Hand-over after the visit to an EV workshop chain

They take traction batteries out of cars on two-post hoists, using borrowed engine cranes. They want a mobile lift table that one fitter can wheel under the car, raise to the battery and lower with it. We could sell 500 a year.

What it must do:
- Carry 900 kg. The heaviest pack and its cradle come close to that.
- Meet the battery's lifting points at any height from 750 to 1800 mm above the floor. The hoists lock at the upper figure. The points lie up to 1100 mm apart along the car and 500 mm across. They must not touch bare steel.
- Work in bays with no free socket, air line or charger. One fitter makes the full rise within 3 minutes, with at most 450 N from a foot or 200 N from a hand.
- Let the raised battery shift 30 mm each way across the car, pushed with at most 150 N, to line up its bolts, then hold it.
- Sink at 150 mm/s at most and stop when the fitter lets go. No single failed line, rope or chain may drop the load.
- Stay put while bolts are driven.

Limits:
- Gangways are 1100 mm wide and the parking bay is 2400 mm long.
- Mass is at most 350 kg, for their van's tail lift.
- It does ten lifts a day for ten years, about 25,000, on a level concrete floor with oil, coolant and road salt about.
- It must satisfy EN 1570-1.
- Works cost should be at most 1,800 euros.

Our shop cuts, folds, machines, welds and paints steel. Outside we can get castings, forgings, extrusions, gears, plastic and rubber mouldings, springs, heat treatment, plating, hydraulics, electrics, bearings and standard hardware.

**Design reasoning**

**Reaching 1800 without losing the load's middle**

I rate the table at 1000 kg, so that 900 is never the edge. Screwed pads on the top take up differences between lifting points. They stand 155 to 210 mm high, so the bare top must sink to 595 and rise to 1590.

A single scissor is the cheap answer. Base and upper frame take 310 of the height, which leaves 1280 between the end pins at full height. Arms of 1400, the longest that fold under a 1500 top, then stand with their feet 567 apart. With the fixed pivot at the end of the top, the rollers stop 133 short of the middle and the battery overhangs them. With the feet centred, the folded rollers run 337 past the end of the top.

Two crosses of 850 arms solve this. With the fixed pivots at x = -247, the raised rollers stand at +256, so the load sits between them. Folded, they run out to +596, still inside the frame. The arms go from 7 to 54 degrees and the top from 525 to 1680, or 680 to 1890 over the pads.

**Getting a tonne up with one leg**

Without power, the choice is a crank or a pump. Raising 900 kg by 995 mm is 8.8 kJ. Through a plain screw at 30 per cent efficiency that is 29 kJ, or about 160 W at the crank for 3 minutes, which is too much for an arm. A foot pump wastes far less.

The rams run from the lower outer arms to the upper inner arms. At the bottom the top rises 4.86 mm for each millimetre of ram, at full height 3.03. The payload therefore asks 9.81 x 4.86 / 2 = 23.8 kN from each of two rams, and about 27 kN with the table's own weight. A 40 bore has 1257 mm2, so that is 215 bar. I set the relief valve at 250.

One ram in the middle would bend its cross bar over a lever of 190 mm to the arm. Two rams at y = ±92 halve this to 98. The lower bar is a box tube of 100 x 50 x 8 with its long side nearly along the thrust. It takes 50 N/mm2 in that direction and 28 across it, so 78 in bending.

The stroke of 355 needs 2 x 1257 x 355 = 0.89 litre. A 15 mm plunger with 32 of stroke gives 5.65 cm3, hence 158 strokes. At one a second that is inside 3 minutes; a 12 mm plunger would need 247. An 18 mm one asks about 400 N at 900 kg before spring and friction, and misses 450 once they are added. With 15 mm, 3.8 kN on the plunger over a least leverage of 12.4 is 306 N. Spring and friction bring my estimate to 395.

Pump, tank and pedal stand behind the top. The 2400 bay allows it, and the folded scissors leave no room underneath.

**Arms, frames and mass**

All eight arms share one cut outline, 70 wide, in S355. Only the four that the rams bend are 30 thick; I estimate 100 to 110 N/mm2 on their edges. At 15 that would double, which is too much near welds. The other four stay at 15, which saves about 28 kg. Pivots turn on 25 pins, 30 at the front knee, in bronze bushes.

The base rails are 60 x 30 x 6 channels, open inward, so that they serve as roller tracks. A welded keel deepens each. The upper frame is a ladder of 60 high tube.

If the folded table rested on its pistons, a load dropped on it would go through the ram pins. So four posts of 35 x 15 bar, welded to the base, catch the upper frame at the lowest height of 525. Each piston then has 2 mm left, which is about 10 at the top. A tonne spread over the frame bends its rails between the posts with about 80 N/mm2.

**Moving the battery 30 mm**

Sliding a 900 kg load on greased steel at a friction of 0.1 takes about 880 N. So the top runs on eight track rollers: four in two cross channels at its ends, whose lower flanges also hold it down, and four under its middle. It floats 38 each way. Four toggle clamps press against the frame from both sides, centre the top and lock it there. Their shut levers hang down the skirts, which gives 935 overall. Levers that stood straight out would make 1116 and jam in the gangway.

The top is folded from 2.5 sheet. Its cross ribs leave gaps of 108 at most, less than a pad's 120 foot. A rubber mat and rubber caps on the pads keep steel off the battery.

**Coming down safely**

The fitter lifts a knob, which pushes a ball off its seat; springs shut the valve when he lets go. A cartridge limits the return to 3 l/min. That is 20 mm/s at the rams, so 60 mm/s at the top of travel and 97 at the bottom. If the hose bursts, a valve at the rams' inlet shuts at 4.5 l/min. Each ram has its own valve against failure of the pipe that links them.

**Making 500 a year for the price**

At this number I avoid tooling. Plates are laser or plasma cut and folded, tubes and bars sawn, pins turned. Only the pad rubber needs a mould. The valve block is milled from S355: a casting would save its outside faces, but every drilling would remain. The scissors' and rams' pins are 42CrMo4. The frames are reamed after welding, because heat moves the bores, then powder coated; most loose steel parts are zinc plated against salt. Wheels, casters with brakes, clamps, track rollers, bushes, seals, valve cartridges and hose are bought.

**Order of assembly**

The base gets its wheels first. The lower inner arms swing their rollers into the rails, and the lower outer arms are pinned to the base and to them. The upper cross is joined on the bench, lowered onto the knees and fitted with its shafts. Then come the linked rams, the upper frame, and the top with its clamps and roller carriers. Pump, hose, pedal, handle and release linkage follow. Last I fill, bleed, set the relief valve and test under load.

**Check against the brief**

- 900 kg: to be tested; by calculation 1000 needs 215 of the 250 bar.
- Heights 750 to 1800: the pads reach 680 to 1890, but missed under a low car. The push handle stands 1125 high just behind the top and would strike the car's floor. It must fold down. The pedal lies under the car too, so pedal and release lever must be made to work from beside it.
- Lifting points 1100 x 500: met, the pads stand loose and reach 1280 x 596. Rubber faces the battery: met.
- No socket, air or charger: met.
- 3 minutes: 158 strokes, to be tested. 450 N: 395 estimated, to be tested.
- Shift of 30: met, 38. Push of 150 N: about 100 estimated, to be tested. Held afterwards: missed off centre, as the clamps lock only the middle position and would drag the battery back to it, so off centre they must stay open until its bolts hold. A friction clamp between frame and top must hold it anywhere in its travel; its grip has to be worked out.
- 150 mm/s: met with sound lines, 97 at worst. Stop on release: to be tested.
- Failed line: a burst is caught, to be tested; missed for a leak too small to shut the valves. Nothing stops that, and the load sinks at up to 145 mm/s if it is in the hose, or 258 if it is in the link pipe, where each ram can lose 4 l/min. A drilled steel bar must join the ram bases in place of that pipe and the rams' own burst valves, with a spring-shut check valve at its inlet that lets the pump's oil in freely, and out only while the release lever is held. The lever's effort then has to be worked out against the 200 N.
- Staying put: two caster brakes, about 1 kN estimated, to be tested. They leave the swivels free, so the rear can swing about its locked wheels; its hold sideways has to be worked out, and swivel locks added if it falls short.
- Wheeling by one fitter: the push with a battery aboard has to be worked out and tested.
- Gangway 1100: met, 935. Bay 2400: met, 2057 parked and 2100 as the pedal passes level.
- 350 kg: I carry 279 as the specified mass, but my tally by groups is nearer 318. That estimate is too close to the limit to show a pass. Every piece has to be added up, and the table weighed with the bellows, drilled bar, friction clamp, folding handle and parts for more than 400 bar, for which 318 leaves 32.
- 25,000 lifts: not shown. The welds at arms and ram bars have to be worked out for fatigue; to be tested.
- Oil, coolant and road salt: to be tested, above all where steel rollers wear the paint off their tracks.
- EN 1570-1: to be assessed. The scissors are open, and the prop pins hold only the empty table for service. Bellows from the upper frame to the base must close the scissors in.
- 1,800 euros: not costed; this has to be done before release, with the changes below. The common arm outline, stock sections, untooled plates and bought clamps and valves serve it.

Two weak spots remain. The relief valve guards only the pump. An overload picked up at full height raises the pressure 1.6 times on the way down, to 400 bar, above the 350 of the hose and burst valves and the 315 of the link fittings and lowering valve. All that holds the rams' oil must be rated above 400 bar, and the arms and pins worked out for it. If only one ram's burst valve shuts, that ram holds everything; the drilled bar ends this.

**A leak can still bring the battery down**

Five changes named above are not in the model that follows: the friction clamp, the drilled bar with its check valve, the bellows, the folding handle with pedal and lever worked from beside the car, and the parts for more than 400 bar. All five hold up release, and their mass and cost are not yet in my figures.

design.py (build123d, millimetres) builds the pieces and their assembly, and ends with product, the parts list, where each made piece names the folder of its shop programs. Part 1 of 6:

FILE: design.py
"""Mobile double-scissor lift table for vehicle batteries: 1000 kg, foot pumped, with a top that floats sideways."""
from math import acos, asin, atan2, cos, degrees, hypot, radians, sin, sqrt, tan, tau

from build123d import *


SIDES = (-1, 1)  # near, far
RIGHT, LEFT, FAR, NEAR, UP, DOWN = (1, 0, 0), (-1, 0, 0), (0, 1, 0), (0, -1, 0), (0, 0, 1), (0, 0, -1)
STANDING = (Align.CENTER, Align.CENTER, Align.MIN)
HANGING = (Align.CENTER, Align.CENTER, Align.MAX)
RUN = 0.05  # running clearance, taken off the shaft
PRESS = 0.04  # interference of what is pressed into a reamed or bored seat
SLIP = 0.2  # clearance of a spigot that is welded in
END_PLAY, WELD_PLAY = 0.2, 0.6  # beside a clip or shoulder: over machined faces; over welded and coated plates
SEAL_PLAY = 0.5  # along the groove of a lip seal
WELD_VENT = 3  # in a tube that is welded shut
CHROME = 0.02  # hard chrome, for which rods and plunger are ground small
DRILL_POINT = 140
POINT_SLOPE = 1 / tan(radians(DRILL_POINT / 2))

# Standard parts
PITCH, FINE = {4: 0.7, 5: 0.8, 6: 1, 8: 1.25, 10: 1.5, 12: 1.75, 24: 3}, 1.5  # ISO 261: coarse; fine, on the rams and the pump
THREAD_RELIEF = {1.25: 2, 1.5: 2.3, 3: 4.4}  # DIN 76, by pitch: less than the thread's diameter
HEXAGON = {4: (7, 2.8, 3.2), 5: (8, 3.5, 4.7), 6: (10, 4, 5.2), 8: (13, 5.3, 6.8), 10: (16, 6.4, 8.4), 12: (18, 7.5, 10.8), 16: (24, 10, 14.8)}  # across flats, head, nut
WASHER = {6: (6.4, 12, 1.6), 8: (8.4, 16, 1.6), 10: (10.5, 20, 2), 12: (13, 24, 2.5)}  # ISO 7089: bore, outside, thickness
KNEE_WASHER, CARRIER_WASHER = (13, 37, 3), (8.4, 23, 4)  # ISO 7093 M12; DIN 6340 M8
CASTER_NUT = (17, 6.5, 10)  # DIN 985 M10: across flats, hexagon, height
LOW_RAM_WASHER, HIGH_RAM_WASHER = (20.1, 28, 2), (20.1, 32, 4)  # DIN 988; DIN 1440
CLEARANCE = {5: 5.5, 6: 6.6, 8: 9, 10: 11, 12: 13.5}  # ISO 273, medium
CIRCLIP = {16: (15.2, 22, 1), 20: (19, 27, 1.2), 25: (23.9, 33, 1.2), 30: (28.6, 38, 1.5)}  # DIN 471: groove, outside, thickness
E_CLIP = {6: (5, 11, 0.7), 10: (8, 16, 1), 12: (9, 18.5, 1.1)}  # DIN 6799: groove, outside, thickness
G14, G14_PITCH, G14_DEPTH, G14_STUD, G14_FLATS = 13.16, 1.337, 12.5, 11, 19  # ISO 228 G1/4
G18, G18_PITCH, G18_DEPTH, G18_STUD, G18_FLATS = 9.73, 0.907, 8.5, 8, 14  # ISO 228 G1/8
PAN_HEAD = {5: (9.5, 3.7), 6: (12, 4.6)}  # ISO 7045: diameter, height
RIVET_D, RIVET_HEAD_D, RIVET_HEAD, RIVET_BULB_D, RIVET_L = 4, 8, 1.5, 5.6, 8  # ISO 15979
SEAL_RING = {10: 14, 12: 17, 24: 29}  # DIN 7603: outside
NIPPLE, NIPPLE_STUD = 6, 5.5  # DIN 71412 A
SHIM, SHIM_T = {25: 35, 30: 42}, 1.8  # DIN 988: outside; each pack is made up to suit its welded gap
SPRING_PIN_D, SPRING_PIN_L = 8, 36  # ISO 8752

# Base
BASE_W, BASE_REAR, BASE_FRONT = 800, -803, 732
BEAM_T, BEAM_R, REAR_BEAM_L, FRONT_BEAM_L, BEAM_LIP = 6, 7.5, 131, 100, 30
DECK_Z = 196  # top of the end beams' webs
RAIL_H, RAIL_W, RAIL_T, RAIL_Y = 60, 30, 6, 240  # channel with parallel flanges
RAIL_TOP, RAIL_Z = DECK_Z + RAIL_H, DECK_Z + RAIL_H / 2
RAIL_X, RAIL_L = BASE_REAR + BEAM_T, BASE_FRONT - BASE_REAR - 2 * BEAM_T
KEEL_T, KEEL_H, KEEL_END_H, KEEL_TAPER, KEEL_Y = 6, 66, 26, 150, 235
KEEL_X, KEEL_L = BASE_REAR + REAR_BEAM_L, BASE_FRONT - BASE_REAR - REAR_BEAM_L - FRONT_BEAM_L
BASE_CROSS_W, BASE_CROSS_L, RAIL_HOLE = 80, 2 * (RAIL_Y - RAIL_W), 26
BASE_CROSS_WALL, BOX_WALL, LIGHT_WALL = 4, 3, 2
PROP_LUG_XS, PROP_Y, PROP_LUG_T, PROP_HOLE = (390, 580), 200, 8, 19
PROP_LUG_W, PROP_LUG_NOSE, PROP_LUG_R = 40, 17, 8
PROP_D, PROP_L, PROP_HEAD_D, PROP_HEAD_L = 18, 90, 24, 30
SLEEVE_X, SLEEVE_D, SLEEVE_L, SLEEVE_TOP = 435, 25, 65, RAIL_TOP
SLEEVE_Y = RAIL_Y + SLEEVE_D / 2
BRACKET_L, BRACKET_W, BRACKET_T, BRACKET_ROOT_H, BRACKET_TIP_H, BRACKET_TIP_R = 103, 60, 4, 50, 26, 6
SHELF_T, SHELF_R, SHELF_W, SHELF_L, SHELF_X, SHELF_Y, SHELF_HOLE = 12, 26, 140, 142, -763, -32, CLEARANCE[8]
GUSSET_T, GUSSET_H, GUSSET_Y = 8, BEAM_LIP - BEAM_T, 60  # GUSSET_Y: from the middle of the shelf

# Wheels and casters
WHEEL_D, WHEEL_W, RIM_D, RIM_T, HUB_D, HUB_W = 150, 50, 128, 12, 54, 46
WHEEL_RIBS, WHEEL_RIB_T, WHEEL_WEB = 6, 5, 8
AXLE_Z, AXLE_HOLE, AXLE_BUSH_BORE, AXLE_COLLAR_D = WHEEL_D / 2, 12.5, 12.2, 23
BEARING_BORE, BEARING_D, BEARING_W, BEARING_RACE = 17, 40, 12, 24.4  # 6203
GUARD_L, GUARD_W, GUARD_H, GUARD_T = 168, 62, 32, 2.5
GUARD_TOP, ARCH_W, ARCH_RISE, ARCH_R = -7, 124, 22, 60  # GUARD_TOP: at its ends, from the axle
FORK_T, FRONT_AXLE_X, FRONT_WHEEL_Y = 6, 658, 360
FORK_H = DECK_Z - BEAM_T - AXLE_Z
FORK_BACK, FORK_TOE, FORK_FRONT, FORK_BELOW, FORK_KNEE, FORK_RELIEF = -20, 15, 52, -13, 66, 8  # from the axle
SWIVEL_X, SWIVEL_Y, TRAIL, CASTER_HOLES, CASTER_HOLE_D, CASTER_PLATE_T = -744, 334, 45, (70, 90), 11, 6
CASTER_W, CROWN_H, BRAKE_BOSS_D, BRAKE_BOSS_L, BRAKE_T = 72, 96, 18, 8.6, 3
CASTER_PLATE_EDGE, CASTER_EYE_R, CROWN_T, CROWN_FRONT, CROWN_BACK, CASTER_KNEE = 12, 18, 5, 37, 28, (-2, 62)
CROWN_SKIRT = ((56, 70), (72, CROWN_H - CROWN_T))  # its inner face, from the axle
UPPER_RACE_D, LOWER_RACE_D, RACE_Z = 72, 68, CROWN_H + 5
KINGPIN_D, KINGPIN_HEAD_D, KINGPIN_SINK = 20, 30, 4
SHOE_LEAN, SHOE_PIN, SHOE_PIN_D, SHOE_GAP, SHOE_GUIDE, SHOE_SLOT, SHOE_W, SHOE_L, SHOE_T = 15, 28, 6, 1.5, (20, 50), 4, 26, 54, 5
BRAKE_REACH, BRAKE_EDGE, BRAKE_HUB_R, BRAKE_TAB_L, BRAKE_TAB_W = 66, 6, 18, 30, 20
BRAKE_TILT, BRAKE_SWING, BRAKE_CENTRE = 30, 35, 30  # the pedal's cam draws the shoe 3.7 down, and passes its dead centre 5 degrees before the end

# Scissors
HEIGHT_UP, HEIGHT_DOWN, HEIGHT = 1680, 525, 1670  # of the mat: highest, lowest, as drawn
ARM_L, ARM_W, ARM_NOSE, ARM_TAPER_AT, ARM_HEEL_AT = 850, 70, 24, 335, 408
ARM_T, RAM_ARM_T = 15, 30  # the rams bend the lower outer and the upper inner arms, which are the thick ones
HALF = ARM_L / 2
INNER_OUT, ARM_GAP = 173, 2  # the inner arms' outer face; the room for a shim, at both faces of an arm
OUTER_IN = INNER_OUT + ARM_GAP
LOW_IN, LOW_OUT, HIGH_IN, HIGH_OUT = INNER_OUT - ARM_T, OUTER_IN + RAM_ARM_T, INNER_OUT - RAM_ARM_T, OUTER_IN + ARM_T  # inside and outside of each cross
PIN_D, BUSH_D, FRONT_KNEE_D, FRONT_BUSH_D = 25, 28, 30, 34  # ISO 3547 bushes, as long as their arms are thick
JIG_HOLE, JIG_PLUG_L, AXLE_SEAT, PLUG_BEVEL, BAR_BEVEL = 22, 12, PIN_D + 0.3, 4, 7  # holes in the arms, and weld bevels
ROLLER_D, ROLLER_W, ROLLER_RECESS_D = 46, 20, 32
JOURNAL_D, ROLLER_BUSH_D, ROLLER_BUSH_L = 20, 23, 15  # ISO 3547 bush 20 x 23 x 15
LOW_ROLLER_Y, HIGH_ROLLER_Y = 210, 197  # inner faces
STAGE = 680  # rise of one cross, as drawn
SPAN = sqrt(ARM_L**2 - STAGE**2)
RAISED, FOLDED = (degrees(asin((STAGE + (end - HEIGHT) / 2) / ARM_L)) for end in (HEIGHT_UP, HEIGHT_DOWN))
PIVOT_X, FOOT_Z = -247, DECK_Z + RAIL_T + ROLLER_D / 2
CENTRE_X, ROLLER_X = PIVOT_X + SPAN / 2, PIVOT_X + SPAN
LOW_CENTRE_Z, KNEE_Z, HIGH_CENTRE_Z, HEAD_Z = (FOOT_Z + k * STAGE / 2 for k in (1, 2, 3, 4))
LUG_REACH, LUG_ROOT, LUG_T, BOSS_D = 45, 40, 10, 40
BOSS_SEAT_L, BOSS_PIN_AT = RAIL_Y - RAIL_T - LOW_OUT - ARM_GAP, 12
PIVOT_PIN_L, PIVOT_HEAD_D, PIVOT_HEAD, PULLER_THREAD = 70, 30, 4, 8
PIVOT_REACH = LUG_T + RAM_ARM_T + 3 * ARM_GAP  # from under the head, which stands clear of the lug, to the boss
BASE_CROSS_X = PIVOT_X - LUG_REACH - BASE_CROSS_W / 2
CROSS_TUBE_D, REAR_TUBE_D, AXLE_D, TIE_D, LOW_TIE_AT, HIGH_TIE_AT = 38, 36, 34, 27, -53, 310  # CROSS_TUBE_D: at the upper centre and the front knee
CROSS_TUBE_WALL, REAR_TUBE_WALL, TIE_WALL = 3.5, 5, 4  # each bore passes the reamer of the seats beside it
LOW_PLUG_AT, LOW_EAR_AT, LOW_EAR_GAP = (-335, 0), (-303, -68), 51  # along and across the arm
HIGH_PLUG_AT, HIGH_EAR_AT, HIGH_EAR_GAP = (-280, 15), (-185, 49), 31
LOW_BAR_AT, LOW_BAR_W, LOW_BAR_H, LOW_BAR_WALL, LOW_EAR_HORN = (-325, 0), 100, 50, 8, 6  # a box tube, its long side along the rams' thrust
HIGH_BAR_AT, HIGH_BAR_D = (-280, 11), 70
HIGH_BAR_WALL, HIGH_EAR_HORN = 10, 12
HIGH_EAR_WAY = Vector(HIGH_EAR_AT) - Vector(HIGH_BAR_AT)
EAR_T, EAR_NOSE, EAR_HUB_D, RAM_PIN_D, PLATE_T = 10, 22, 90, 20, 4
LOW_CLIP_AT, HIGH_CLIP_AT = LOW_EAR_GAP / 2 + EAR_T + LOW_RAM_WASHER[2] + WELD_PLAY, HIGH_EAR_GAP / 2 + EAR_T + HIGH_RAM_WASHER[2] + WELD_PLAY
DOUBLER_T, DOUBLER_W, DOUBLER_TIP_W, DOUBLER_TAPER = 15, 58, 16, 100
DOUBLER_EYE_D, DOUBLER_HEEL, DOUBLER_TIP, DOUBLER_BLEND = 82, 55, 230, 180  # round the upper ram bar; from it down and up the arm
HIGH_BAR_END = HIGH_IN - DOUBLER_T
BRACE_LINE = ((-185, -22), (-322, -22), (-360, 8))
REST_FROM, REST_L, REST_LIP, REST_BEND, REST_GAP = 115, 128, 24, 72, 3
CENTRE_HEAD_D, SHAFT_HEAD_D, CENTRE_HEAD, KNEE_THREAD, KNEE_STUD_L = 36, 32, 4, 12, 20
REAR_KNEE, FRONT_KNEE = (PIN_D, HIGH_OUT), (FRONT_KNEE_D, LOW_OUT)  # the shaft's diameter, and the outer arm's outer face

# Rams, measured along the axis from the lower pin
RAM_Y, RAM_D, ROD_D, RAM_BASE_H, BARREL_L, GLAND_CAP = 92, 50, 30, 56, 439, 18
RAM_BORE, GLAND_IN, GLAND_THREAD, GLAND_THREAD_L = 40, 38, 45, 18
PISTON_L, PISTON_THREAD, PISTON_THREAD_L = 36, 16, 18
CUP_AT, CUP_ROOT, CUP_L, CUP_RING_T, BAND_AT, BAND_ROOT, BAND_L = 6, 30, 7, 2, 18, 37, 10
ROD_WIPER_D, ROD_WIPER_CASE, ROD_WIPER_H, BARREL_THREAD_L = 40, 5, 8, GLAND_THREAD_L + 2
VENT_D, VENT_L, VENT_AT = 5, 4, BARREL_L - GLAND_IN - 3
GLAND_BUSH_D, GLAND_BUSH_L, GLAND_BORE = 34, 30, ROD_D + 0.5  # ISO 3547 bush 30 x 34 x 30
RAM_HEEL, RAM_SPIGOT_L, ROD_NOSE, LEAD_IN = 22, 3, 18, 3
PISTON_SPARE = 2  # left under each piston when the upper frame stands on its stop posts
EYE_BUSH_AT, ROD_BUSH_D, ROD_BUSH_L = 5.5, 23, 20  # ISO 3547 bushes: two 25 x 28 x 15 in the base, one 20 x 23 x 20 in the rod
RAM_BEVEL, BARREL_RELIEF_D, BARREL_RELIEF_L, RAM_STOP_D = 3.5, 41, 14, 28
BURST_VALVE_L, BURST_THREAD_L, BURST_CAGE_D, BURST_SUNK, LOWERING_VALVE_L, VALVE_WAY = 16, 8, 9.5, 1, 13, 4  # G1/4 cartridges
ROD_GROUND = ROD_D - RUN - 2 * CHROME
LINK_AT, LINK_SEAT, LINK_FLAT, LINK_D, LINK_FITTING_L, LINK_NUT_L, LINK_SOCKET = 40, 23, 18, 8, 26, 14, 12
LINK_L = 2 * (RAM_Y - LINK_SEAT - LINK_FITTING_L + LINK_SOCKET)
ELBOW_SEAT, ELBOW_FLAT, ELBOW_REACH, ELBOW_TOP, ELBOW_W, ELBOW_H = 22.5, 30, 52, 37, 21, 22
INLET_AT, OIL_WAY = 21, 5
ADAPTOR_L, HOSE_END_L, HOSE_D = 54, 60, 12
HOSE_CLIP_R, HOSE_CLIP_REACH, HOSE_CLIP_W, HOSE_CLIP_T, CLIP_SCREW, CLIP_SCREW_L = 9, 18, 12, 2, 5, 10
CLIP_POST_AT, CLIP_POST_D, CLIP_POST_L = -22, 16, 35  # from the middle of the base cross tube
BAR_CLIP_AT = -30  # from the middle of the lower ram bar
HOSE_Y, HOSE_LENGTHS = 45, (395, 218, 440)  # the plane in which the hose crosses the foot pivot; its free lengths
HOSE_LEADS = (((KEEL_X, 50, 152), (-520, HOSE_Y, 135)), ((-298, HOSE_Y, 164), (-262, HOSE_Y, 205), (-250, HOSE_Y, 258)),
              ((-180, HOSE_Y, 368), (-125, HOSE_Y, 425), (-75, 25, 472), (-30, -25, 495), (-10, -75, 465)))  # pump to base, to ram bar, to ram
BARREL_TOP = RAM_BASE_H + BARREL_L

# Upper frame and floating top
FRAME_REAR, FRAME_L, FRAME_Z, FRAME_H, FRAME_TUBE_W, FRAME_IN = -722, 1400, HEAD_Z + 5, 60, 50, 225  # FRAME_Z: its middle
FRAME_X, FRAME_FRONT, FRAME_TOP, FRAME_RAIL_Y = FRAME_REAR + FRAME_L / 2, FRAME_REAR + FRAME_L, FRAME_Z + FRAME_H / 2, FRAME_IN + FRAME_TUBE_W / 2
FRAME_CROSS_W, CORNER_L, CORNER_W = 40, 150, 40
CORNER_Y = FRAME_IN + FRAME_TUBE_W + CORNER_W / 2
STOP_POST_XS, STOP_POST_W, STOP_POST_T = (-694, 660), 35, 15
STOP_POST_H = FRAME_Z - FRAME_H / 2 - HEIGHT + HEIGHT_DOWN - DECK_Z  # up to the lowered frame
TRACK_X, TRACK_W, TRACK_T, KEEPER_W, KEEPER_T = -10, 30, 10, 40, 8
TRACK_L = FRAME_FRONT - FRAME_TUBE_W - TRACK_X
TOP_L, TOP_W, TOP_T, SKIRT_H, MAT_T, MAT_INSET = 1500, 800, 2.5, 96, 2, 8
TOP_Z = HEIGHT - MAT_T
CHANNEL_H, CHANNEL_W, CHANNEL_T, CHANNEL_L, CHANNEL_X = 40, 20, 5, 770, 600  # parallel flanges
CHANNEL_Z = TOP_Z - TOP_T - CHANNEL_H / 2
STIFFENERS, STIFFENER_PITCH, STIFFENER_W, STIFFENER_MITRE = 8, 143, 35, 5  # their gaps are less than a pad's foot is wide
BRIDGE_W, BRIDGE_T, BRIDGE_L = 55, 8, 120  # between the two middle stiffeners
STIFFENER_XS = sorted(e * ((BRIDGE_W + STIFFENER_W) / 2 + k * STIFFENER_PITCH) for e in SIDES for k in range(STIFFENERS // 2))
STIFFENER_L = TOP_W - 2 * TOP_T - WELD_PLAY
RUNNER_D, RUNNER_W, RUNNER_STUD, RUNNER_STUD_L = 26, 12, 10, 23  # track roller KR26
RUNNER_RACE, RUNNER_FLANGE_D, RUNNER_FLANGE_T = 14, 18, 0.6
CARRIER_T, CARRIER_W, CARRIER_H, LIP_REACH, LIP_W, LIP_H = 16, 65, 40, 11, 15, 24
CARRIER_GAP = 2  # from a channel's flanges to a carrier's face, set by feeler, and from the lower one to its lips
LIP_Y, LIP_Z = (CARRIER_W - LIP_W) / 2, CHANNEL_Z - CHANNEL_H / 2 + CHANNEL_T + CARRIER_GAP + LIP_H / 2 - FRAME_TOP
RUNNER_Y, RUNNER_Z = (FRAME_RAIL_Y + CORNER_Y) / 2, CHANNEL_Z + CHANNEL_H / 2 - CHANNEL_T - RUNNER_D / 2
RUNNER_LUG_H, MID_RUNNER_PITCH, MID_RUNNER_Z = 34, 30, TOP_Z - TOP_T - BRIDGE_T - RUNNER_D / 2
CARRIER_FACE = CHANNEL_X + CHANNEL_W + CARRIER_GAP
CARRIER_X = CARRIER_FACE + CARRIER_T / 2
SCREW_HOLE, HEAD_HOLE = 15, 25  # the carriers' M8 screws shift 3.5 each way in them, to suit the welded top
RAIL_SCREWS = [e * CARRIER_X - FRAME_REAR for e in SIDES]
REAR_BLOCK_SCREW, FRONT_BLOCK_SCREW = RAIL_SCREWS[0], RAIL_SCREWS[1] - FRAME_L + CORNER_L
FITTINGS_Z, GRAB_X, GRAB_HOLES, GRAB_SCREW = TOP_Z - 57, 480, 150, 6
GRAB_D, GRAB_R, GRAB_LEG = 10, 16, ((46, 32), (66, -8))  # GRAB_LEG: from the middle, and out from the skirt
GRAB_FEET, GRAB_FOOT_L, GRAB_FOOT_W, GRAB_FOOT_T = 138, 37, 14, 3
CLAMP_X, CLAMP_PIVOT, CLAMP_CRANK, CLAMP_OVER, CLAMP_WRIST, CLAMP_NOSE, CLAMP_PLUNGER_D = 632, -57, 19, 1, -13, 16, 10
CLAMP_REACH, CLAMP_TIP_L, CLAMP_SQUEEZE = TOP_W / 2 - CORNER_Y - CORNER_W / 2, 10, 1.5
CLAMP_BODY_W, CLAMP_FORK_W, CLAMP_FLANGE_D, CLAMP_FLANGE_T, CLAMP_RIVET_D = 28, 22, 30, 7, 5
CLAMP_BLADE_T, CLAMP_BLADE_W, CLAMP_GRIP_FROM, CLAMP_GRIP_TO = 5, 12, 33, 101
CLAMP_NOSE_L, CLAMP_BLADE_L, CLAMP_LINK_W, CLAMP_PIN_D, CLAMP_PLUNGER_L = 20, 88, 16, 4, 72
FLOAT = 2 * CLAMP_CRANK
CLAMP_BRACKET_T, CLAMP_BRACKET_H, CLAMP_BRACKET_TOE = 5, 72, 22

# Pads
PAD_X, PAD_Y, PAD_TURN = 640, 298, 35
PAD_TRAVEL, PAD_THREAD = 55, 24
PAD_PITCH = PITCH[PAD_THREAD]
PAD_FOOT_D, PAD_FOOT_T, POST_D, POST_H, POST_SPIGOT = 120, 8, 40, 85, 36
SPINDLE_HEAD, SPINDLE_FLATS, SPINDLE_FLATS_AT, SPINDLE_FLATS_L = 50, 36, 26, 20
SPINDLE_L, SPINDLE_CLIP_AT, POST_BORE, POST_FROM = 84, 2, 28, 4
POST_STOP = POST_H - SPINDLE_L + SPINDLE_CLIP_AT + CIRCLIP[JOURNAL_D][2] + PAD_TRAVEL
PAD_SCREW_HOLE, PAD_SCREW_SINK = 11, 22.4  # ISO 10642 M10
PAD_PLATE_D, PAD_PLATE_T, PAD_D, PAD_H, PAD_PEGS, PAD_PEG_D = 108, 10, 116, 20, 70, 8
PAD_TREAD_D, PAD_TREAD_H, PAD_RING_D, PAD_RING_W, PAD_GROOVE_W = 102, 3, 68, 6, 8

# Pump: the valve block is measured from the plunger's axis on its top face
PUMP_X, PUMP_Z = -926, 195
BLOCK_REAR, BLOCK_FRONT, BLOCK_NEAR, BLOCK_FAR, BLOCK_H = -26, 124, -44, 72, 60
TANK_AT, TANK_D, TANK_L, TANK_CAP_T = 80, 76, 262, 6
TANK_WALL, TANK_SPIGOT_L, SUMP_D, SUMP_DEPTH = 2.5, 3, 64, 34
TANK_FLANGE_W, TANK_FLANGE_T, TANK_FLANGE_BORE, TANK_SCREW_PITCH = 86, 8, 54, 68
TANK_RING_BORE, TANK_RING_CORD, TANK_GROOVE_W, TANK_GROOVE_DEPTH = 70, 3, 4, 2.3
TANK_GROOVE_D = TANK_RING_BORE + TANK_RING_CORD
SUCTION_Z, INLET_SEAT_Z, VALVE_Z, RELEASE_SEAT_Z, RETURN_Z = -47, -37, -29, -21, -14
SUCTION_AT, RELIEF_RETURN_Y, GALLERY_Y = 62, -16, 52
DELIVERY_SEAT_Y, RELIEF_SEAT_Y = BLOCK_FAR - BLOCK_H - RELEASE_SEAT_Z, -8
BALL_D, CHECK_SEAT, RELIEF_BALL_D, RELIEF_SEAT, RELIEF_WAY, VALVE_BORE = 6.35, 4.8, 4.5, 2.5, 2, 9  # a seat is the mouth of a 90 degree cone
BALL_LIFT, SPRUNG_LIFT, RELIEF_LIFT, CHAMBER_FLOOR, GUIDE_D, GUIDE_HEAD = 2, 4, 1.5, -17, 4, 2
PLUG_THREAD, PLUG_PITCH, PLUG_L, SEAL_RING_T = 10, 1, 8, 1
STRAINER_D, STRAINER_H, STRAINER_STUD, STRAINER_BORE = 16, 16, 6, 7
BLOCK_BOLTS = [(x, y) for x in (36, 104) for y in (-28, 26)]
PLUNGER_D, PLUNGER_HEAD_D, PLUNGER_HEAD = 15, 20, 27
PLUNGER_L, PUMP_STROKE = 102, 32
PLUNGER_GROUND = PLUNGER_D - 0.03 - 2 * CHROME
UNDERCUT_R, UNDERCUT_DEPTH, UNDERCUT_W, UNDERCUT_SLOPE = 0.6, 0.3, 1.4, 15  # DIN 509 E 0.6 x 0.3
PUMP_BARREL_D, PUMP_BARREL_H = 30, 59
PUMP_COLLAR_H, PUMP_FLATS, PUMP_FLATS_AT, PUMP_FLATS_L = 6, 27, 16, 14
PUMP_THREAD, PUMP_THREAD_L, PUMP_CUP_AT, PUMP_CUP_D, PUMP_CUP_L = 24, 12, 42, 21, 5
PUMP_WIPER_CASE, PUMP_WIPER_H, BALL_STOP_PLAY, BALL_STOP_STEM = 3, 4, 0.3, 3
BALL_STOP_D, BALL_STOP_T = PUMP_THREAD - FINE - BALL_STOP_PLAY, -CHAMBER_FLOOR - PUMP_THREAD_L - BALL_STOP_PLAY
SPRING_D, SPRING_WIRE, SPRING_COILS, SEAT_T, SEAT_BORE = 46, 4, 6, 3, PLUNGER_D + SLIP
SPRING_FREE = 130
SPRING_PILOT = SPRING_D - 2 * SPRING_WIRE - 1
VALVE_SPRING_D, VALVE_WIRE, VALVE_COILS, VALVE_SPRING_FREE = 6, 0.6, 12, 28
RELIEF_SPRING_D, RELIEF_WIRE, RELIEF_COILS, RELIEF_SPRING_FREE, RELIEF_SPRING_L = 9, 1.6, 6, 22.5, 18
RELEASE_SPRING_D, RELEASE_WIRE, RELEASE_COILS, RELEASE_SPRING_FREE, RELEASE_SPRING_L = 12, 1.2, 5, 24, 15
RELIEF_CUP_T, RELIEF_SCREW_L = 2, 22
RELIEF_THREAD, RELIEF_SOCKET, RELIEF_STEM, RELIEF_SLOT_W, RELIEF_SLOT_H = 12, 4, 5.4, 2, 3
FILLER_THREAD, FILLER_STUD, DIPSTICK_D, DIPSTICK_L, DIPSTICK_MARKS = 12, 10, 4, 55, (45, 25)
RELEASE_PIN_D, RELEASE_GROOVE_Z, RELEASE_BODY_Z, RELEASE_MOUTH = 8, -5, -9, 9.2
RELEASE_HEAD, NEEDLE_GAP = 3, 0.5  # NEEDLE_GAP: free play over the needle
RELEASE_PIN_TOP = RELEASE_SPRING_L + RELEASE_HEAD
O_RING_BORE, O_RING_CORD, O_RING_GROOVE_W = 5, 1.8, 2.4
NEEDLE_D, NEEDLE_COLLAR_D, NEEDLE_COLLAR_T, NEEDLE_CROWN, NEEDLE_CROWN_D = 3, RELEASE_PIN_D - SLIP, 1, 0.5, 1.2
METER_D, METER_END_D, METER_L, METER_LEAD, METER_BACK = VALVE_WAY - 0.03, VALVE_WAY - 0.15, 1.5, 0.2, 1  # the needle's tapered head, and the cone that leads it back into its way
METER_HEAD = ((METER_D - 2 * METER_LEAD, METER_D, METER_LEAD), (METER_D, METER_END_D, METER_LEAD + METER_L), (METER_END_D, NEEDLE_D, METER_LEAD + METER_L + METER_BACK))
ROCKER_NOSE, ROCKER_TAIL, ROCKER_R, ROCKER_T, ROCKER_POST_D, LINKAGE_PIN_D = 15, 36, 6, 8, 16, 6
ADJUSTER, ADJUSTER_L, ADJUSTER_OUT = 4, 20, 2.5  # ISO 4026; ADJUSTER_OUT: below the rocker
ROCKER_X, ROCKER_Z, ROCKER_TOP = PUMP_X + TANK_AT - ROCKER_NOSE, PUMP_Z + RELEASE_PIN_TOP, ADJUSTER_OUT + 2 * ROCKER_R  # ROCKER_TOP: of its nose, from the pivot
ROCKER_STUD, ROCKER_STUD_L, ROCKER_SHOULDER, ROCKER_POST_H = 8, 10, 8, ROCKER_Z - PUMP_Z + 7
ROCKER_SLOT_W, ROCKER_SLOT_Z = ROCKER_T + 2 * END_PLAY, ROCKER_Z - PUMP_Z - ROCKER_R - 1
BALL_ON_SEAT = BALL_D / sqrt(2) - CHECK_SEAT / 2
BALL_IN_SPRING = sqrt(BALL_D**2 - (VALVE_SPRING_D - 2 * VALVE_WIRE) ** 2) / 2
RELEASE_BALL_Z = RELEASE_SEAT_Z - BALL_ON_SEAT
NEEDLE_TIP = RELEASE_BALL_Z + BALL_D / 2
NEEDLE_L = round(RELEASE_BODY_Z - NEEDLE_GAP - NEEDLE_TIP, 1)
RELIEF_BALL_Y = RELIEF_SEAT_Y - sqrt(RELIEF_BALL_D**2 - RELIEF_SEAT**2) / 2
BALL_IN_CUP = RELIEF_BALL_D / sqrt(2) - RELIEF_SOCKET / 2
PLUG_IN = PLUG_L - SEAL_RING_T
VALVE_SPRING_L = round(BLOCK_H + RELEASE_BALL_Z - BALL_IN_SPRING - PLUG_IN - GUIDE_HEAD, 2)

# Pedal, measured from its pivot
PEDAL_X, PEDAL_Z, PEDAL_RISE, PEDAL_PIN_D = -901, 312, 20, 12
PEDAL_ROLLER_AT, PEDAL_ROLLER_D, PEDAL_ROLLER_PIN_D = (-26, 18), 22, 10
PEDAL_STOP_AT, PEDAL_STOP_D, HORN_R, HORN_DROP = (11.5, 25), 10, 5, 15  # HORN_DROP: degrees below the stop
PEDAL_TUBE_AT, PEDAL_TUBE, PEDAL_TUBE_WALL, PEDAL_TUBE_L, PEDAL_BOLT_AT, PEDAL_BOLT_HOLE = (-44, 41), 22, 2.5, 165, 150, 6.2
CHEEK_T, PEDAL_HUB_R, CHEEK_BELLY_R, CHEEK_TAIL, CHEEK_TAIL_R = 5, 12, 13, 32, 7
CHEEK_CROWN, PEDAL_EAR_BROW = (-22, 22, 18), (-1, 18, 5)  # x, z, radius
PEDAL_EAR_T, PEDAL_EAR_IN, PEDAL_EAR_EDGE, PEDAL_EAR_NECK, PEDAL_EAR_SHOULDER, PEDAL_EAR_TOP = 6, 17.5, 2, 23, 50, 60
PEDAL_BUSH_D, PEDAL_BUSH_L, PEDAL_FLANGE_D, PEDAL_FLANGE_T = 14, 7, 20, 1  # ISO 3547 flanged bush 12 x 14 x 7
PEDAL_ROLLER_BORE, PEDAL_ROLLER_BUSH_L = 12, 20  # ISO 3547 bush 10 x 12 x 20
CHEEK_OUT, PEDAL_EAR_OUT = PEDAL_TUBE / 2 + CHEEK_T, PEDAL_EAR_IN + PEDAL_EAR_T
PEDAL_ROD_D, PEDAL_ROD_R, TREAD_D, TREAD_L = 16, 32, 36, 110
PEDAL_ROD_LINE = ((105, 0, 0), (276, 0, 0), (300, 118, 10), (373, 118, 20), (373, -54, 20))  # along the tube, toward the near side, up
PEDAL_CRANK = hypot(*PEDAL_ROLLER_AT)
PEDAL_SWING = degrees(asin(PEDAL_ROLLER_AT[1] / PEDAL_CRANK) + asin((PUMP_STROKE - PEDAL_ROLLER_AT[1]) / PEDAL_CRANK))
PLUNGER_TOP = PEDAL_Z + PEDAL_ROLLER_AT[1] - PEDAL_ROLLER_D / 2 - PUMP_Z
SPRING_L = PLUNGER_TOP - PLUNGER_HEAD - SEAT_T

# Push handle and release lever
HANDLE_X, HANDLE_Y, HANDLE_D, HANDLE_R = -877, 188, 27, 65
HANDLE_KINK, HANDLE_TOP, HANDLE_LEAN, HANDLE_FOOT_D, HANDLE_FOOT_H = 920, 1125, 84, 46, 20
HANDLE_WALL, HANDLE_BOLT, HANDLE_SPIGOT_L = 2.5, 12, 10
HANDLE_WASHER_L, HANDLE_WASHER_W, HANDLE_WASHER_T = 56, 43, 10
HANDLE_Z = RAIL_TOP + HANDLE_FOOT_H
HANDLE_LEG = [(0, 0), (0, HANDLE_KINK - HANDLE_Z), (-HANDLE_LEAN, HANDLE_TOP - HANDLE_D / 2 - HANDLE_Z)]
HANDLE_LINE = [(x, s * HANDLE_Y, z) for s in SIDES for x, z in HANDLE_LEG[::-s]]
PANEL_W, PANEL_H, PANEL_T, PANEL_Z, PANEL_PITCH, PANEL_HOLE, PANEL_PILOT = 390, 174, 1.5, 722, 75, 4.5, RIVET_D + 0.1
PANEL_X = HANDLE_X + HANDLE_D / 2
PANEL_RIVET_ZS = [PANEL_Z + k * PANEL_PITCH for k in (-1, 0, 1)]
LEVER_BOLT_Y, LEVER_BOLT_Z, LEVER_BRACKET_Y, LEVER_BRACKET_TOP, LEVER_BRACKET_TOP_W = -24, 751, -57, 813, 60
LEVER_BRACKET_Z, LEVER_BRACKET_H, LEVER_BRACKET_T = 755, 60, 5
CRANK_T, CRANK_R, CRANK_END_W, LEVER_Z, LEVER_HUB, LEVER_SWING = 5, 8, 20, 766, 10, 30
LEVER_STOP_REACH, LEVER_STOP_ANGLE, LEVER_STOP_D, LEVER_STOP_RIM = 28, 235, 8, 10
LEVER_STOP_AT = (LEVER_STOP_REACH * cos(radians(LEVER_STOP_ANGLE)), LEVER_STOP_REACH * sin(radians(LEVER_STOP_ANGLE)))
LEVER_GRIP = CRANK_T + LEVER_BRACKET_T + WELD_PLAY
LEVER_X = PANEL_X - LEVER_BRACKET_T - LEVER_HUB
LEVER_RISE, LEVER_FROM, LEVER_L, LEVER_D, KNOB_D, KNOB_THREAD_L = 14, 45, 170, 10, 35, 16
PULL_ROD_D = 5
PULL_ROD_LEG, PULL_ROD_R, PULL_ROD_THREAD_L, PULL_ROD_HOLE, ROD_NUT_PLAY = 27, 10, 12, PULL_ROD_D + SLIP, 0.5
PULL_ROD_X, PULL_ROD_Y = ROCKER_X - ROCKER_TAIL, GALLERY_Y + ROCKER_T / 2 + PULL_ROD_R
PULL_ROD_LINE = [(0, -PULL_ROD_LEG, 0), (0, 0, 0), (0, 0, LEVER_Z - ROCKER_Z), (0, -PULL_ROD_LEG, LEVER_Z - ROCKER_Z)]

# Ratings
PAYLOAD_KG, RELIEF_BAR, LOWERING_FLOW = 1000, 250, 3  # LOWERING_FLOW: litres a minute through the lowering valve
OIL_LITRES, LINE_LITRES = 1.1, 0.06  # in all, which stands between the dipstick's marks and leaves the sump full at full height; of that in hose and drillings
RAM_AREA = tau / 8 * RAM_BORE**2
RAM_FORCE, RAM_SPEED = round(RELIEF_BAR / 10 * RAM_AREA), round(LOWERING_FLOW * 1e6 / 60 / (2 * RAM_AREA))


# ---------------------------------------------------------------- Sketches and places


def polar(r, angle):
    return r * cos(radians(angle)), r * sin(radians(angle))


def turned(point, angle):
    return tuple(Vector(*point).rotate(Axis.Z, angle))[:2]


def belt(*circles):
    """The outline that a belt takes round circles (x, y, r), given anticlockwise; r = 0 is a sharp corner."""
    spans, edges = [], []
    for (x0, y0, r0), (x1, y1, r1) in zip(circles, circles[1:] + circles[:1]):
        a = atan2(y1 - y0, x1 - x0) - acos((r0 - r1) / hypot(x1 - x0, y1 - y0))
        spans.append((a, (x0 + r0 * cos(a), y0 + r0 * sin(a)), (x1 + r1 * cos(a), y1 + r1 * sin(a))))
    for (x, y, r), (a0, _, start), (a1, end, onward) in zip(circles, spans[-1:] + spans, spans):
        if r:
            middle = a0 + (a1 - a0) % tau / 2
            edges.append(Edge.make_three_point_arc(start, (x + r * cos(middle), y + r * sin(middle)), end))
        edges.append(Edge.make_line(end, onward))
    return Face(Wire(edges))


def folded(line, t, r):
    """The section of a sheet t thick that follows a middle line, with bends of inner radius r."""
    points = [Vector(*p) for p in line]
    ways = [(b - a).normalized() for a, b in zip(points, points[1:])]
    corners = []
    for side in SIDES:
        row = []
        for p, a, b in zip(points, ways[:1] + ways, ways + ways[-1:]):
            turn = a.cross(b).Z * side
            row.append((p + Vector(UP).cross(a + b) * (side * t / 2 / (1 + a.dot(b))), 0 if abs(turn) < 1e-9 else r if turn > 0 else r + t))
        corners += row[::-side]
    face = Face(Wire.make_polygon([p for p, _ in corners]))
    for p, radius in corners:
        if radius:
            face = face.fillet_2d(radius, [face.vertices().sort_by_distance(p)[0]])
    return face


def stepped(start, *steps, bore=0):
    """The half section of a turned piece, from z = start through steps (diameter, up to z) and cones (diameter, diameter, up to z)."""
    points, z = [(bore / 2, 0, start)], start
    for *diameters, to in steps:
        points += [(diameters[0] / 2, 0, z), (diameters[-1] / 2, 0, to)]
        z = to
    return Face(Wire.make_polygon(list(dict.fromkeys([*points, (bore / 2, 0, z)]))))


def undercut(d, shoulder):
    """The steps of a ground shank, and of the DIN 509 E undercut in which the wheel runs out below its shoulder."""
    floor, neck = shoulder - UNDERCUT_W, d - 2 * UNDERCUT_DEPTH
    return (d, floor - UNDERCUT_DEPTH / tan(radians(UNDERCUT_SLOPE))), (d, neck, floor), (neck, shoulder)


def drilling(at, way, *steps):
    """The room of a stepped hole that enters at a point: steps (diameter, depth), each with how it is cut if not by a twist drill."""
    first, *rest = [Solid.make_cylinder(d / 2, depth, Plane(at, z_dir=way)) for d, depth, *_ in steps]
    return first.fuse(*rest) if rest else first


def blind_drilling(at, way, *steps):
    """The same, with the point that each twist drill leaves."""
    rooms = []
    for d, depth, *how in steps:
        point = [] if "tap" in how or "flat" in how else [(d, 0, depth + d / 2 * POINT_SLOPE)]
        rooms.append(Plane(at, z_dir=way) * Solid.revolve(stepped(0, (d, depth), *point), 360, Axis.Z))
    return rooms[0].fuse(*rooms[1:]) if rooms[1:] else rooms[0]


def tap(d, depth, pitch=None, core=None):
    """The steps of a tapped hole: the thread, and its core, which goes three pitches deeper if no depth is given."""
    pitch = pitch or PITCH[d]
    return (d, depth, "tap", pitch), (round(d - pitch, 1), core or depth + 3 * pitch)


def rim(part, end):
    """The outer edge of a piece's lowest (0) or highest (-1) face."""
    return part.faces().filter_by(Plane.XY).sort_by(Axis.Z)[end].outer_wire().edges()


def mouth(part, end):
    """The edge of the bore in that face."""
    return part.faces().filter_by(Plane.XY).sort_by(Axis.Z)[end].inner_wires()[0].edges()


def put(x, y, z, axis=UP, x_dir=None):
    """A place whose own z points along axis."""
    return Location(Plane((x, y, z), x_dir=x_dir or (FAR if axis[0] else RIGHT), z_dir=axis))


def spot(place, x=0, y=0, z=0):
    return list((place * Pos(x, y, z)).position)


def ram_length(angle):
    """From pin to pin, with the arms at that angle to the floor."""
    foot, head = turned(LOW_EAR_AT, angle), turned(HIGH_EAR_AT, angle)
    return hypot(head[0] + foot[0], ARM_L * sin(radians(angle)) + head[1] - foot[1])


# An arm frame's x runs up the arm and its y toward the arm's upper edge.
LOWER_OUTER = put(CENTRE_X, 0, LOW_CENTRE_Z, NEAR, (SPAN, 0, STAGE))
LOWER_INNER = put(CENTRE_X, 0, LOW_CENTRE_Z, FAR, (-SPAN, 0, STAGE))
UPPER_OUTER = Pos(0, 0, STAGE) * LOWER_OUTER
UPPER_INNER = Pos(0, 0, STAGE) * LOWER_INNER
RAM_FOOT, RAM_HEAD = Vector(spot(LOWER_OUTER, *LOW_EAR_AT)), Vector(spot(UPPER_INNER, *HIGH_EAR_AT))
RAM_WAY, RAM_OPEN = (RAM_HEAD - RAM_FOOT).normalized(), (RAM_HEAD - RAM_FOOT).length
RAM_IN, RAM_OUT = ram_length(FOLDED) - RAM_OPEN, ram_length(RAISED) - RAM_OPEN
PISTON_TOP = BARREL_TOP - GLAND_IN - RAM_OUT
RAM_STOP_H = round(PISTON_TOP - PISTON_L + RAM_IN - PISTON_SPARE, 1)
ROD_L = round(RAM_OPEN - PISTON_TOP, 1)
RAMS = [put(RAM_FOOT.X, s * RAM_Y, RAM_FOOT.Z, tuple(RAM_WAY), (-s * RAM_WAY.Z, 0, s * RAM_WAY.X)) for s in SIDES]
PUMP = Pos(PUMP_X, 0, PUMP_Z)
RELEASE = PUMP * Pos(TANK_AT, GALLERY_Y, 0)
CHECK_BALLS = [spot(PUMP, 0, 0, INLET_SEAT_Z + BALL_ON_SEAT), spot(PUMP, 0, DELIVERY_SEAT_Y + BALL_ON_SEAT, VALVE_Z), spot(RELEASE, z=RELEASE_BALL_Z)]
VALVE_SPRINGS = [PUMP * put(0, BLOCK_FAR - PLUG_IN - GUIDE_HEAD, VALVE_Z, NEAR), RELEASE * Pos(0, 0, PLUG_IN + GUIDE_HEAD - BLOCK_H)]  # delivery, release
RELIEF = PUMP * put(0, RELIEF_BALL_Y - BALL_IN_CUP, VALVE_Z, NEAR)
HOSE_ENDS = [PUMP * put(BLOCK_FRONT, GALLERY_Y, VALVE_Z, RIGHT), RAMS[0] * Pos(ELBOW_REACH, 0, ELBOW_TOP + ADAPTOR_L)]
HOSE_CLIPS = [put(BASE_CROSS_X + CLIP_POST_AT, HOSE_Y, DECK_Z - CLIP_POST_L - HOSE_CLIP_R, RIGHT),
              LOWER_OUTER * put(LOW_BAR_AT[0] + BAR_CLIP_AT, LOW_BAR_H / 2 + HOSE_CLIP_R, -HOSE_Y, RIGHT, UP)]  # base, ram bar
PEDAL = put(PEDAL_X, 0, PEDAL_Z, NEAR)
PEDAL_ARM = Pos(spot(PEDAL, *PEDAL_TUBE_AT)) * Rot(0, PEDAL_RISE, 0) * Rot(0, 0, 180)
LEVER = put(LEVER_X, GALLERY_Y, LEVER_Z, NEAR)
LEVER_ARM = Pos(LEVER_X, GALLERY_Y, LEVER_Z) * Rot(0, LEVER_RISE - 90, 0)
CORNERS = [(e, s) for e in SIDES for s in SIDES]  # rear near, rear far, front near, front far
CASTERS = [Pos(SWIVEL_X - TRAIL, s * SWIVEL_Y, AXLE_Z) for s in SIDES]
SHOES = [caster * put(0, -CASTER_W / 2 - END_PLAY, 0, NEAR) * Rot(0, 0, SHOE_LEAN) for caster in CASTERS]
BRAKES = [caster * put(0, -CASTER_W / 2 - SHOE_T - 2 * END_PLAY, 0, NEAR) * Rot(0, 0, -BRAKE_TILT) for caster in CASTERS]
WHEELS = CASTERS + [Pos(FRONT_AXLE_X, s * FRONT_WHEEL_Y, AXLE_Z) for s in SIDES]
CASTER_BOLTS = [(SWIVEL_X + a * CASTER_HOLES[0] / 2, s * SWIVEL_Y + b * CASTER_HOLES[1] / 2) for s in SIDES for a, b in CORNERS]
CLAMPS = [put(e * CLAMP_X, s * TOP_W / 2, FITTINGS_Z, UP, (-s, 0, 0)) for e, s in CORNERS]
PADS = [Pos(e * PAD_X, s * PAD_Y, HEIGHT) for e, s in CORNERS]
RUNNERS = [*[put(e * CARRIER_FACE, s * RUNNER_Y, RUNNER_Z, (-e, 0, 0)) for e, s in CORNERS],
           *[put(e * CARRIER_T / 2, s * FRAME_RAIL_Y + e * MID_RUNNER_PITCH / 2, MID_RUNNER_Z, (e, 0, 0)) for e, s in CORNERS]]  # at the ends, in the middle
HIGH_EAR_AXIS = (RAM_HEAD - Vector(spot(UPPER_INNER, *HIGH_BAR_AT))).normalized()
GRAB_SCREW_XS = [e * GRAB_X + k * GRAB_HOLES / 2 for e, k in CORNERS]
PIVOTS = [put(PIVOT_X, s * (y + ARM_GAP), z, (0, s, 0), way) for y, z, way in ((LOW_OUT, FOOT_Z, RIGHT), (INNER_OUT, HEAD_Z, DOWN)) for s in SIDES]  # a boss's face, x along its spring pin
ROLLERS = [put(ROLLER_X, s * y, z, (0, s, 0)) for y, z in ((LOW_ROLLER_Y, FOOT_Z), (HIGH_ROLLER_Y, HEAD_Z)) for s in SIDES]
KNEES = [LOWER_INNER * Pos(HALF, 0), UPPER_INNER * Pos(-HALF, 0)]  # rear, front
TANK_SCREWS = [(TANK_AT + e * TANK_SCREW_PITCH / 2, s * TANK_SCREW_PITCH / 2) for e, s in CORNERS]
PLUGS = [((BLOCK_REAR, 0, SUCTION_Z), LEFT), ((BLOCK_REAR, RELIEF_RETURN_Y, VALVE_Z), LEFT), ((BLOCK_REAR, GALLERY_Y, VALVE_Z), LEFT),
         ((0, BLOCK_FAR, VALVE_Z), FAR), ((TANK_AT, BLOCK_FAR, RETURN_Z), FAR), ((TANK_AT, GALLERY_Y, -BLOCK_H), DOWN)]  # mouth, way out

# Drillings: where each enters its piece, its way and its steps
CLIP_SCREW_HOLE = ((BAR_CLIP_AT, LOW_BAR_H / 2, OUTER_IN + HOSE_CLIP_REACH - HOSE_Y), NEAR, *tap(CLIP_SCREW, CLIP_SCREW_L))
CLIP_POST_HOLE = ((0, 0, 0), UP, *tap(CLIP_SCREW, CLIP_SCREW_L))
SHELF_BOLTS = [(PUMP_X + x - SHELF_X, y - SHELF_Y, 0) for x, y in BLOCK_BOLTS]
GREASE_AT = RAM_ARM_T + ARM_GAP + ARM_T / 2

GREASE_WAY = ((0, 0, -CENTRE_HEAD), UP, *tap(NIPPLE, 8, core=CENTRE_HEAD + GREASE_AT + 2))
GREASE_OUTLET = ((0, PIN_D / 2, GREASE_AT), NEAR, (3, PIN_D / 2))
TUBE_NIPPLE_AT = (CROSS_TUBE_D / 2, 0, 0)
PULLER_HOLE = ((0, 0, -PIVOT_HEAD), UP, *tap(PULLER_THREAD, 10))
REAMER_HOLE_AT = (FRAME_TUBE_W / 2, HEAD_Z - FRAME_Z, PIVOT_X - FRAME_REAR)
CARRIER_HOLES = [((CARRIER_T / 2, 0, RUNNER_Z - FRAME_TOP), LEFT, (RUNNER_STUD, CARRIER_T + 1, "ream")),
                 *[((0, s * (CORNER_Y - RUNNER_Y), 0), UP, *tap(8, 16)) for s in SIDES]]
RUNNER_LUG_HOLES = [((CARRIER_T / 2, s * MID_RUNNER_PITCH / 2, MID_RUNNER_Z - FRAME_TOP), LEFT, (RUNNER_STUD, CARRIER_T, "ream")) for s in SIDES]
SPINDLE_SCREW_HOLE = ((0, 0, SPINDLE_HEAD), DOWN, *tap(10, 18))
RAM_EYE = ((0, RAM_D / 2, 0), NEAR, (BUSH_D, RAM_D + 1, "ream"))
RAM_FEED = ((0, 0, RAM_STOP_H), DOWN, *tap(G14, BURST_SUNK + BURST_VALVE_L + 2, G14_PITCH), (8, RAM_STOP_H + 1 - INLET_AT))
STOP_OIL_WAY = ((0, RAM_STOP_D / 2, RAM_STOP_H - 3), NEAR, (3, RAM_STOP_D + 1))
LINK_PORT = ((0, LINK_SEAT, LINK_AT), NEAR, *tap(G18, G18_DEPTH + 1, G18_PITCH), (OIL_WAY, LINK_SEAT))
RAM_INLET = ((ELBOW_SEAT, 0, INLET_AT), LEFT, (OIL_WAY, ELBOW_SEAT))
ELBOW_HOLES = [((0, 0, 0), DOWN, *tap(G14, G14_DEPTH + 0.5, G14_PITCH, core=ELBOW_TOP - INLET_AT + 0.5)),
               ((ELBOW_SEAT - ELBOW_REACH, 0, INLET_AT - ELBOW_TOP), RIGHT, (OIL_WAY, ELBOW_REACH - ELBOW_SEAT - 2))]
ROD_EYE = ((0, ROD_D / 2, ROD_L), NEAR, (ROD_BUSH_D, ROD_D + 1, "ream"))
PISTON_SOCKET = ((0, 0, PISTON_L), DOWN, *tap(PISTON_THREAD, PISTON_THREAD_L + 3, FINE))
SPANNER_HOLE = ((0, RAM_D / 2, GLAND_CAP / 2), NEAR, (5, 4))  # for a DIN 1810 B pin spanner
BALL_STOP_HOLES = [((*polar(3.2, angle), BALL_STOP_T), DOWN, (2.5, BALL_STOP_T + 0.5)) for angle in range(0, 360, 90)]
ADJUSTER_HOLE = ((ROCKER_NOSE, ROCKER_TOP, 0), NEAR, *tap(ADJUSTER, 2 * ROCKER_R + 2))
ROCKER_PIN_HOLE = ((0, ROCKER_POST_D / 2, ROCKER_Z - PUMP_Z), NEAR, (LINKAGE_PIN_D, ROCKER_POST_D + 1, "ream"))
PLUGGED = tap(PLUG_THREAD, PLUG_L + 1, PLUG_PITCH)  # for a DIN 908 plug
BLOCK_DRILLINGS = {
    "pump chamber": ((0, 0, 0), DOWN, (PUMP_THREAD, PUMP_THREAD_L + 2.5, "tap", FINE), (PUMP_THREAD - FINE, -CHAMBER_FLOOR, "flat"),
                     (VALVE_BORE, -INLET_SEAT_Z, "flat"), (VALVE_WAY, -SUCTION_Z - 1, "ream")),
    "suction from the sump": ((SUCTION_AT, 0, -SUMP_DEPTH), DOWN, *PLUGGED),
    "suction gallery": ((BLOCK_REAR, 0, SUCTION_Z), RIGHT, *PLUGGED, (8, SUCTION_AT - BLOCK_REAR + 4)),
    "delivery valve": ((0, BLOCK_FAR, VALVE_Z), NEAR, PLUGGED[0], (VALVE_BORE, BLOCK_FAR - DELIVERY_SEAT_Y, "flat"),
                       (VALVE_WAY, BLOCK_FAR - DELIVERY_SEAT_Y + 6, "ream"), (VALVE_WAY, BLOCK_FAR)),
    "pressure gallery": ((BLOCK_REAR, GALLERY_Y, VALVE_Z), RIGHT, *PLUGGED, (8, TANK_AT - VALVE_BORE - BLOCK_REAR)),
    "outlet port": ((BLOCK_FRONT, GALLERY_Y, VALVE_Z), LEFT, *tap(G14, G14_DEPTH + LOWERING_VALVE_L + 2.5, G14_PITCH), (OIL_WAY, BLOCK_FRONT - TANK_AT + VALVE_BORE + 1)),
    "relief valve": ((0, BLOCK_NEAR, VALVE_Z), FAR, (RELIEF_THREAD, 18, "tap", FINE), (RELIEF_THREAD - FINE, RELIEF_SEAT_Y - BLOCK_NEAR, "flat"), (RELIEF_WAY, -BLOCK_NEAR)),
    "relief gallery": ((BLOCK_REAR, RELIEF_RETURN_Y, VALVE_Z), RIGHT, *PLUGGED, (6, SUCTION_AT - BLOCK_REAR)),
    "release valve": ((TANK_AT, GALLERY_Y, -BLOCK_H), UP, PLUGGED[0], (VALVE_BORE, BLOCK_H + RELEASE_SEAT_Z, "flat")),
    "release pin": ((TANK_AT, GALLERY_Y, 0), DOWN, (RELEASE_PIN_D, 2.5 - RETURN_Z, "ream"), (VALVE_WAY, 2 - RELEASE_SEAT_Z, "ream")),
    "release gallery": ((TANK_AT, BLOCK_FAR, RETURN_Z), NEAR, *PLUGGED, (VALVE_WAY, BLOCK_FAR - SUMP_D / 2 + 2)),
    **{f"tank screw {n}": ((x, y, 0), DOWN, *tap(8, 14)) for n, (x, y) in enumerate(TANK_SCREWS, 1)},
    "rocker post": ((TANK_AT - ROCKER_NOSE, GALLERY_Y, 0), DOWN, *tap(ROCKER_STUD, ROCKER_STUD_L + 3)),
    **{f"bolt {n}": ((x, y, -BLOCK_H), UP, *tap(8, 16)) for n, (x, y) in enumerate(BLOCK_BOLTS, 1)},
}
VALVE_SEATS = [((0, 0, INLET_SEAT_Z), DOWN, CHECK_SEAT, VALVE_WAY), ((0, DELIVERY_SEAT_Y, VALVE_Z), NEAR, CHECK_SEAT, VALVE_WAY),
               ((TANK_AT, GALLERY_Y, RELEASE_SEAT_Z), UP, CHECK_SEAT, VALVE_WAY), ((0, RELIEF_SEAT_Y, VALVE_Z), FAR, RELIEF_SEAT, RELIEF_WAY)]  # mouth, way in, both diameters


def pin_hole(d, z=0, way=NEAR):
    """The drilling for a spring pin, across a round piece of that diameter."""
    return tuple(Vector(0, 0, z) - Vector(way) * d / 2), way, (SPRING_PIN_D, d + 3)


def knee_greasing(d, face):
    """The drillings of a knee shaft: the way in from one end, and the outlets under both bushes."""
    end, bush = face + ARM_GAP + KNEE_STUD_L, (OUTER_IN + face) / 2
    return ((0, 0, end), DOWN, *tap(NIPPLE, 7, core=end - bush + 2)), [((0, d / 2, s * bush), NEAR, (3, d / 2)) for s in SIDES]
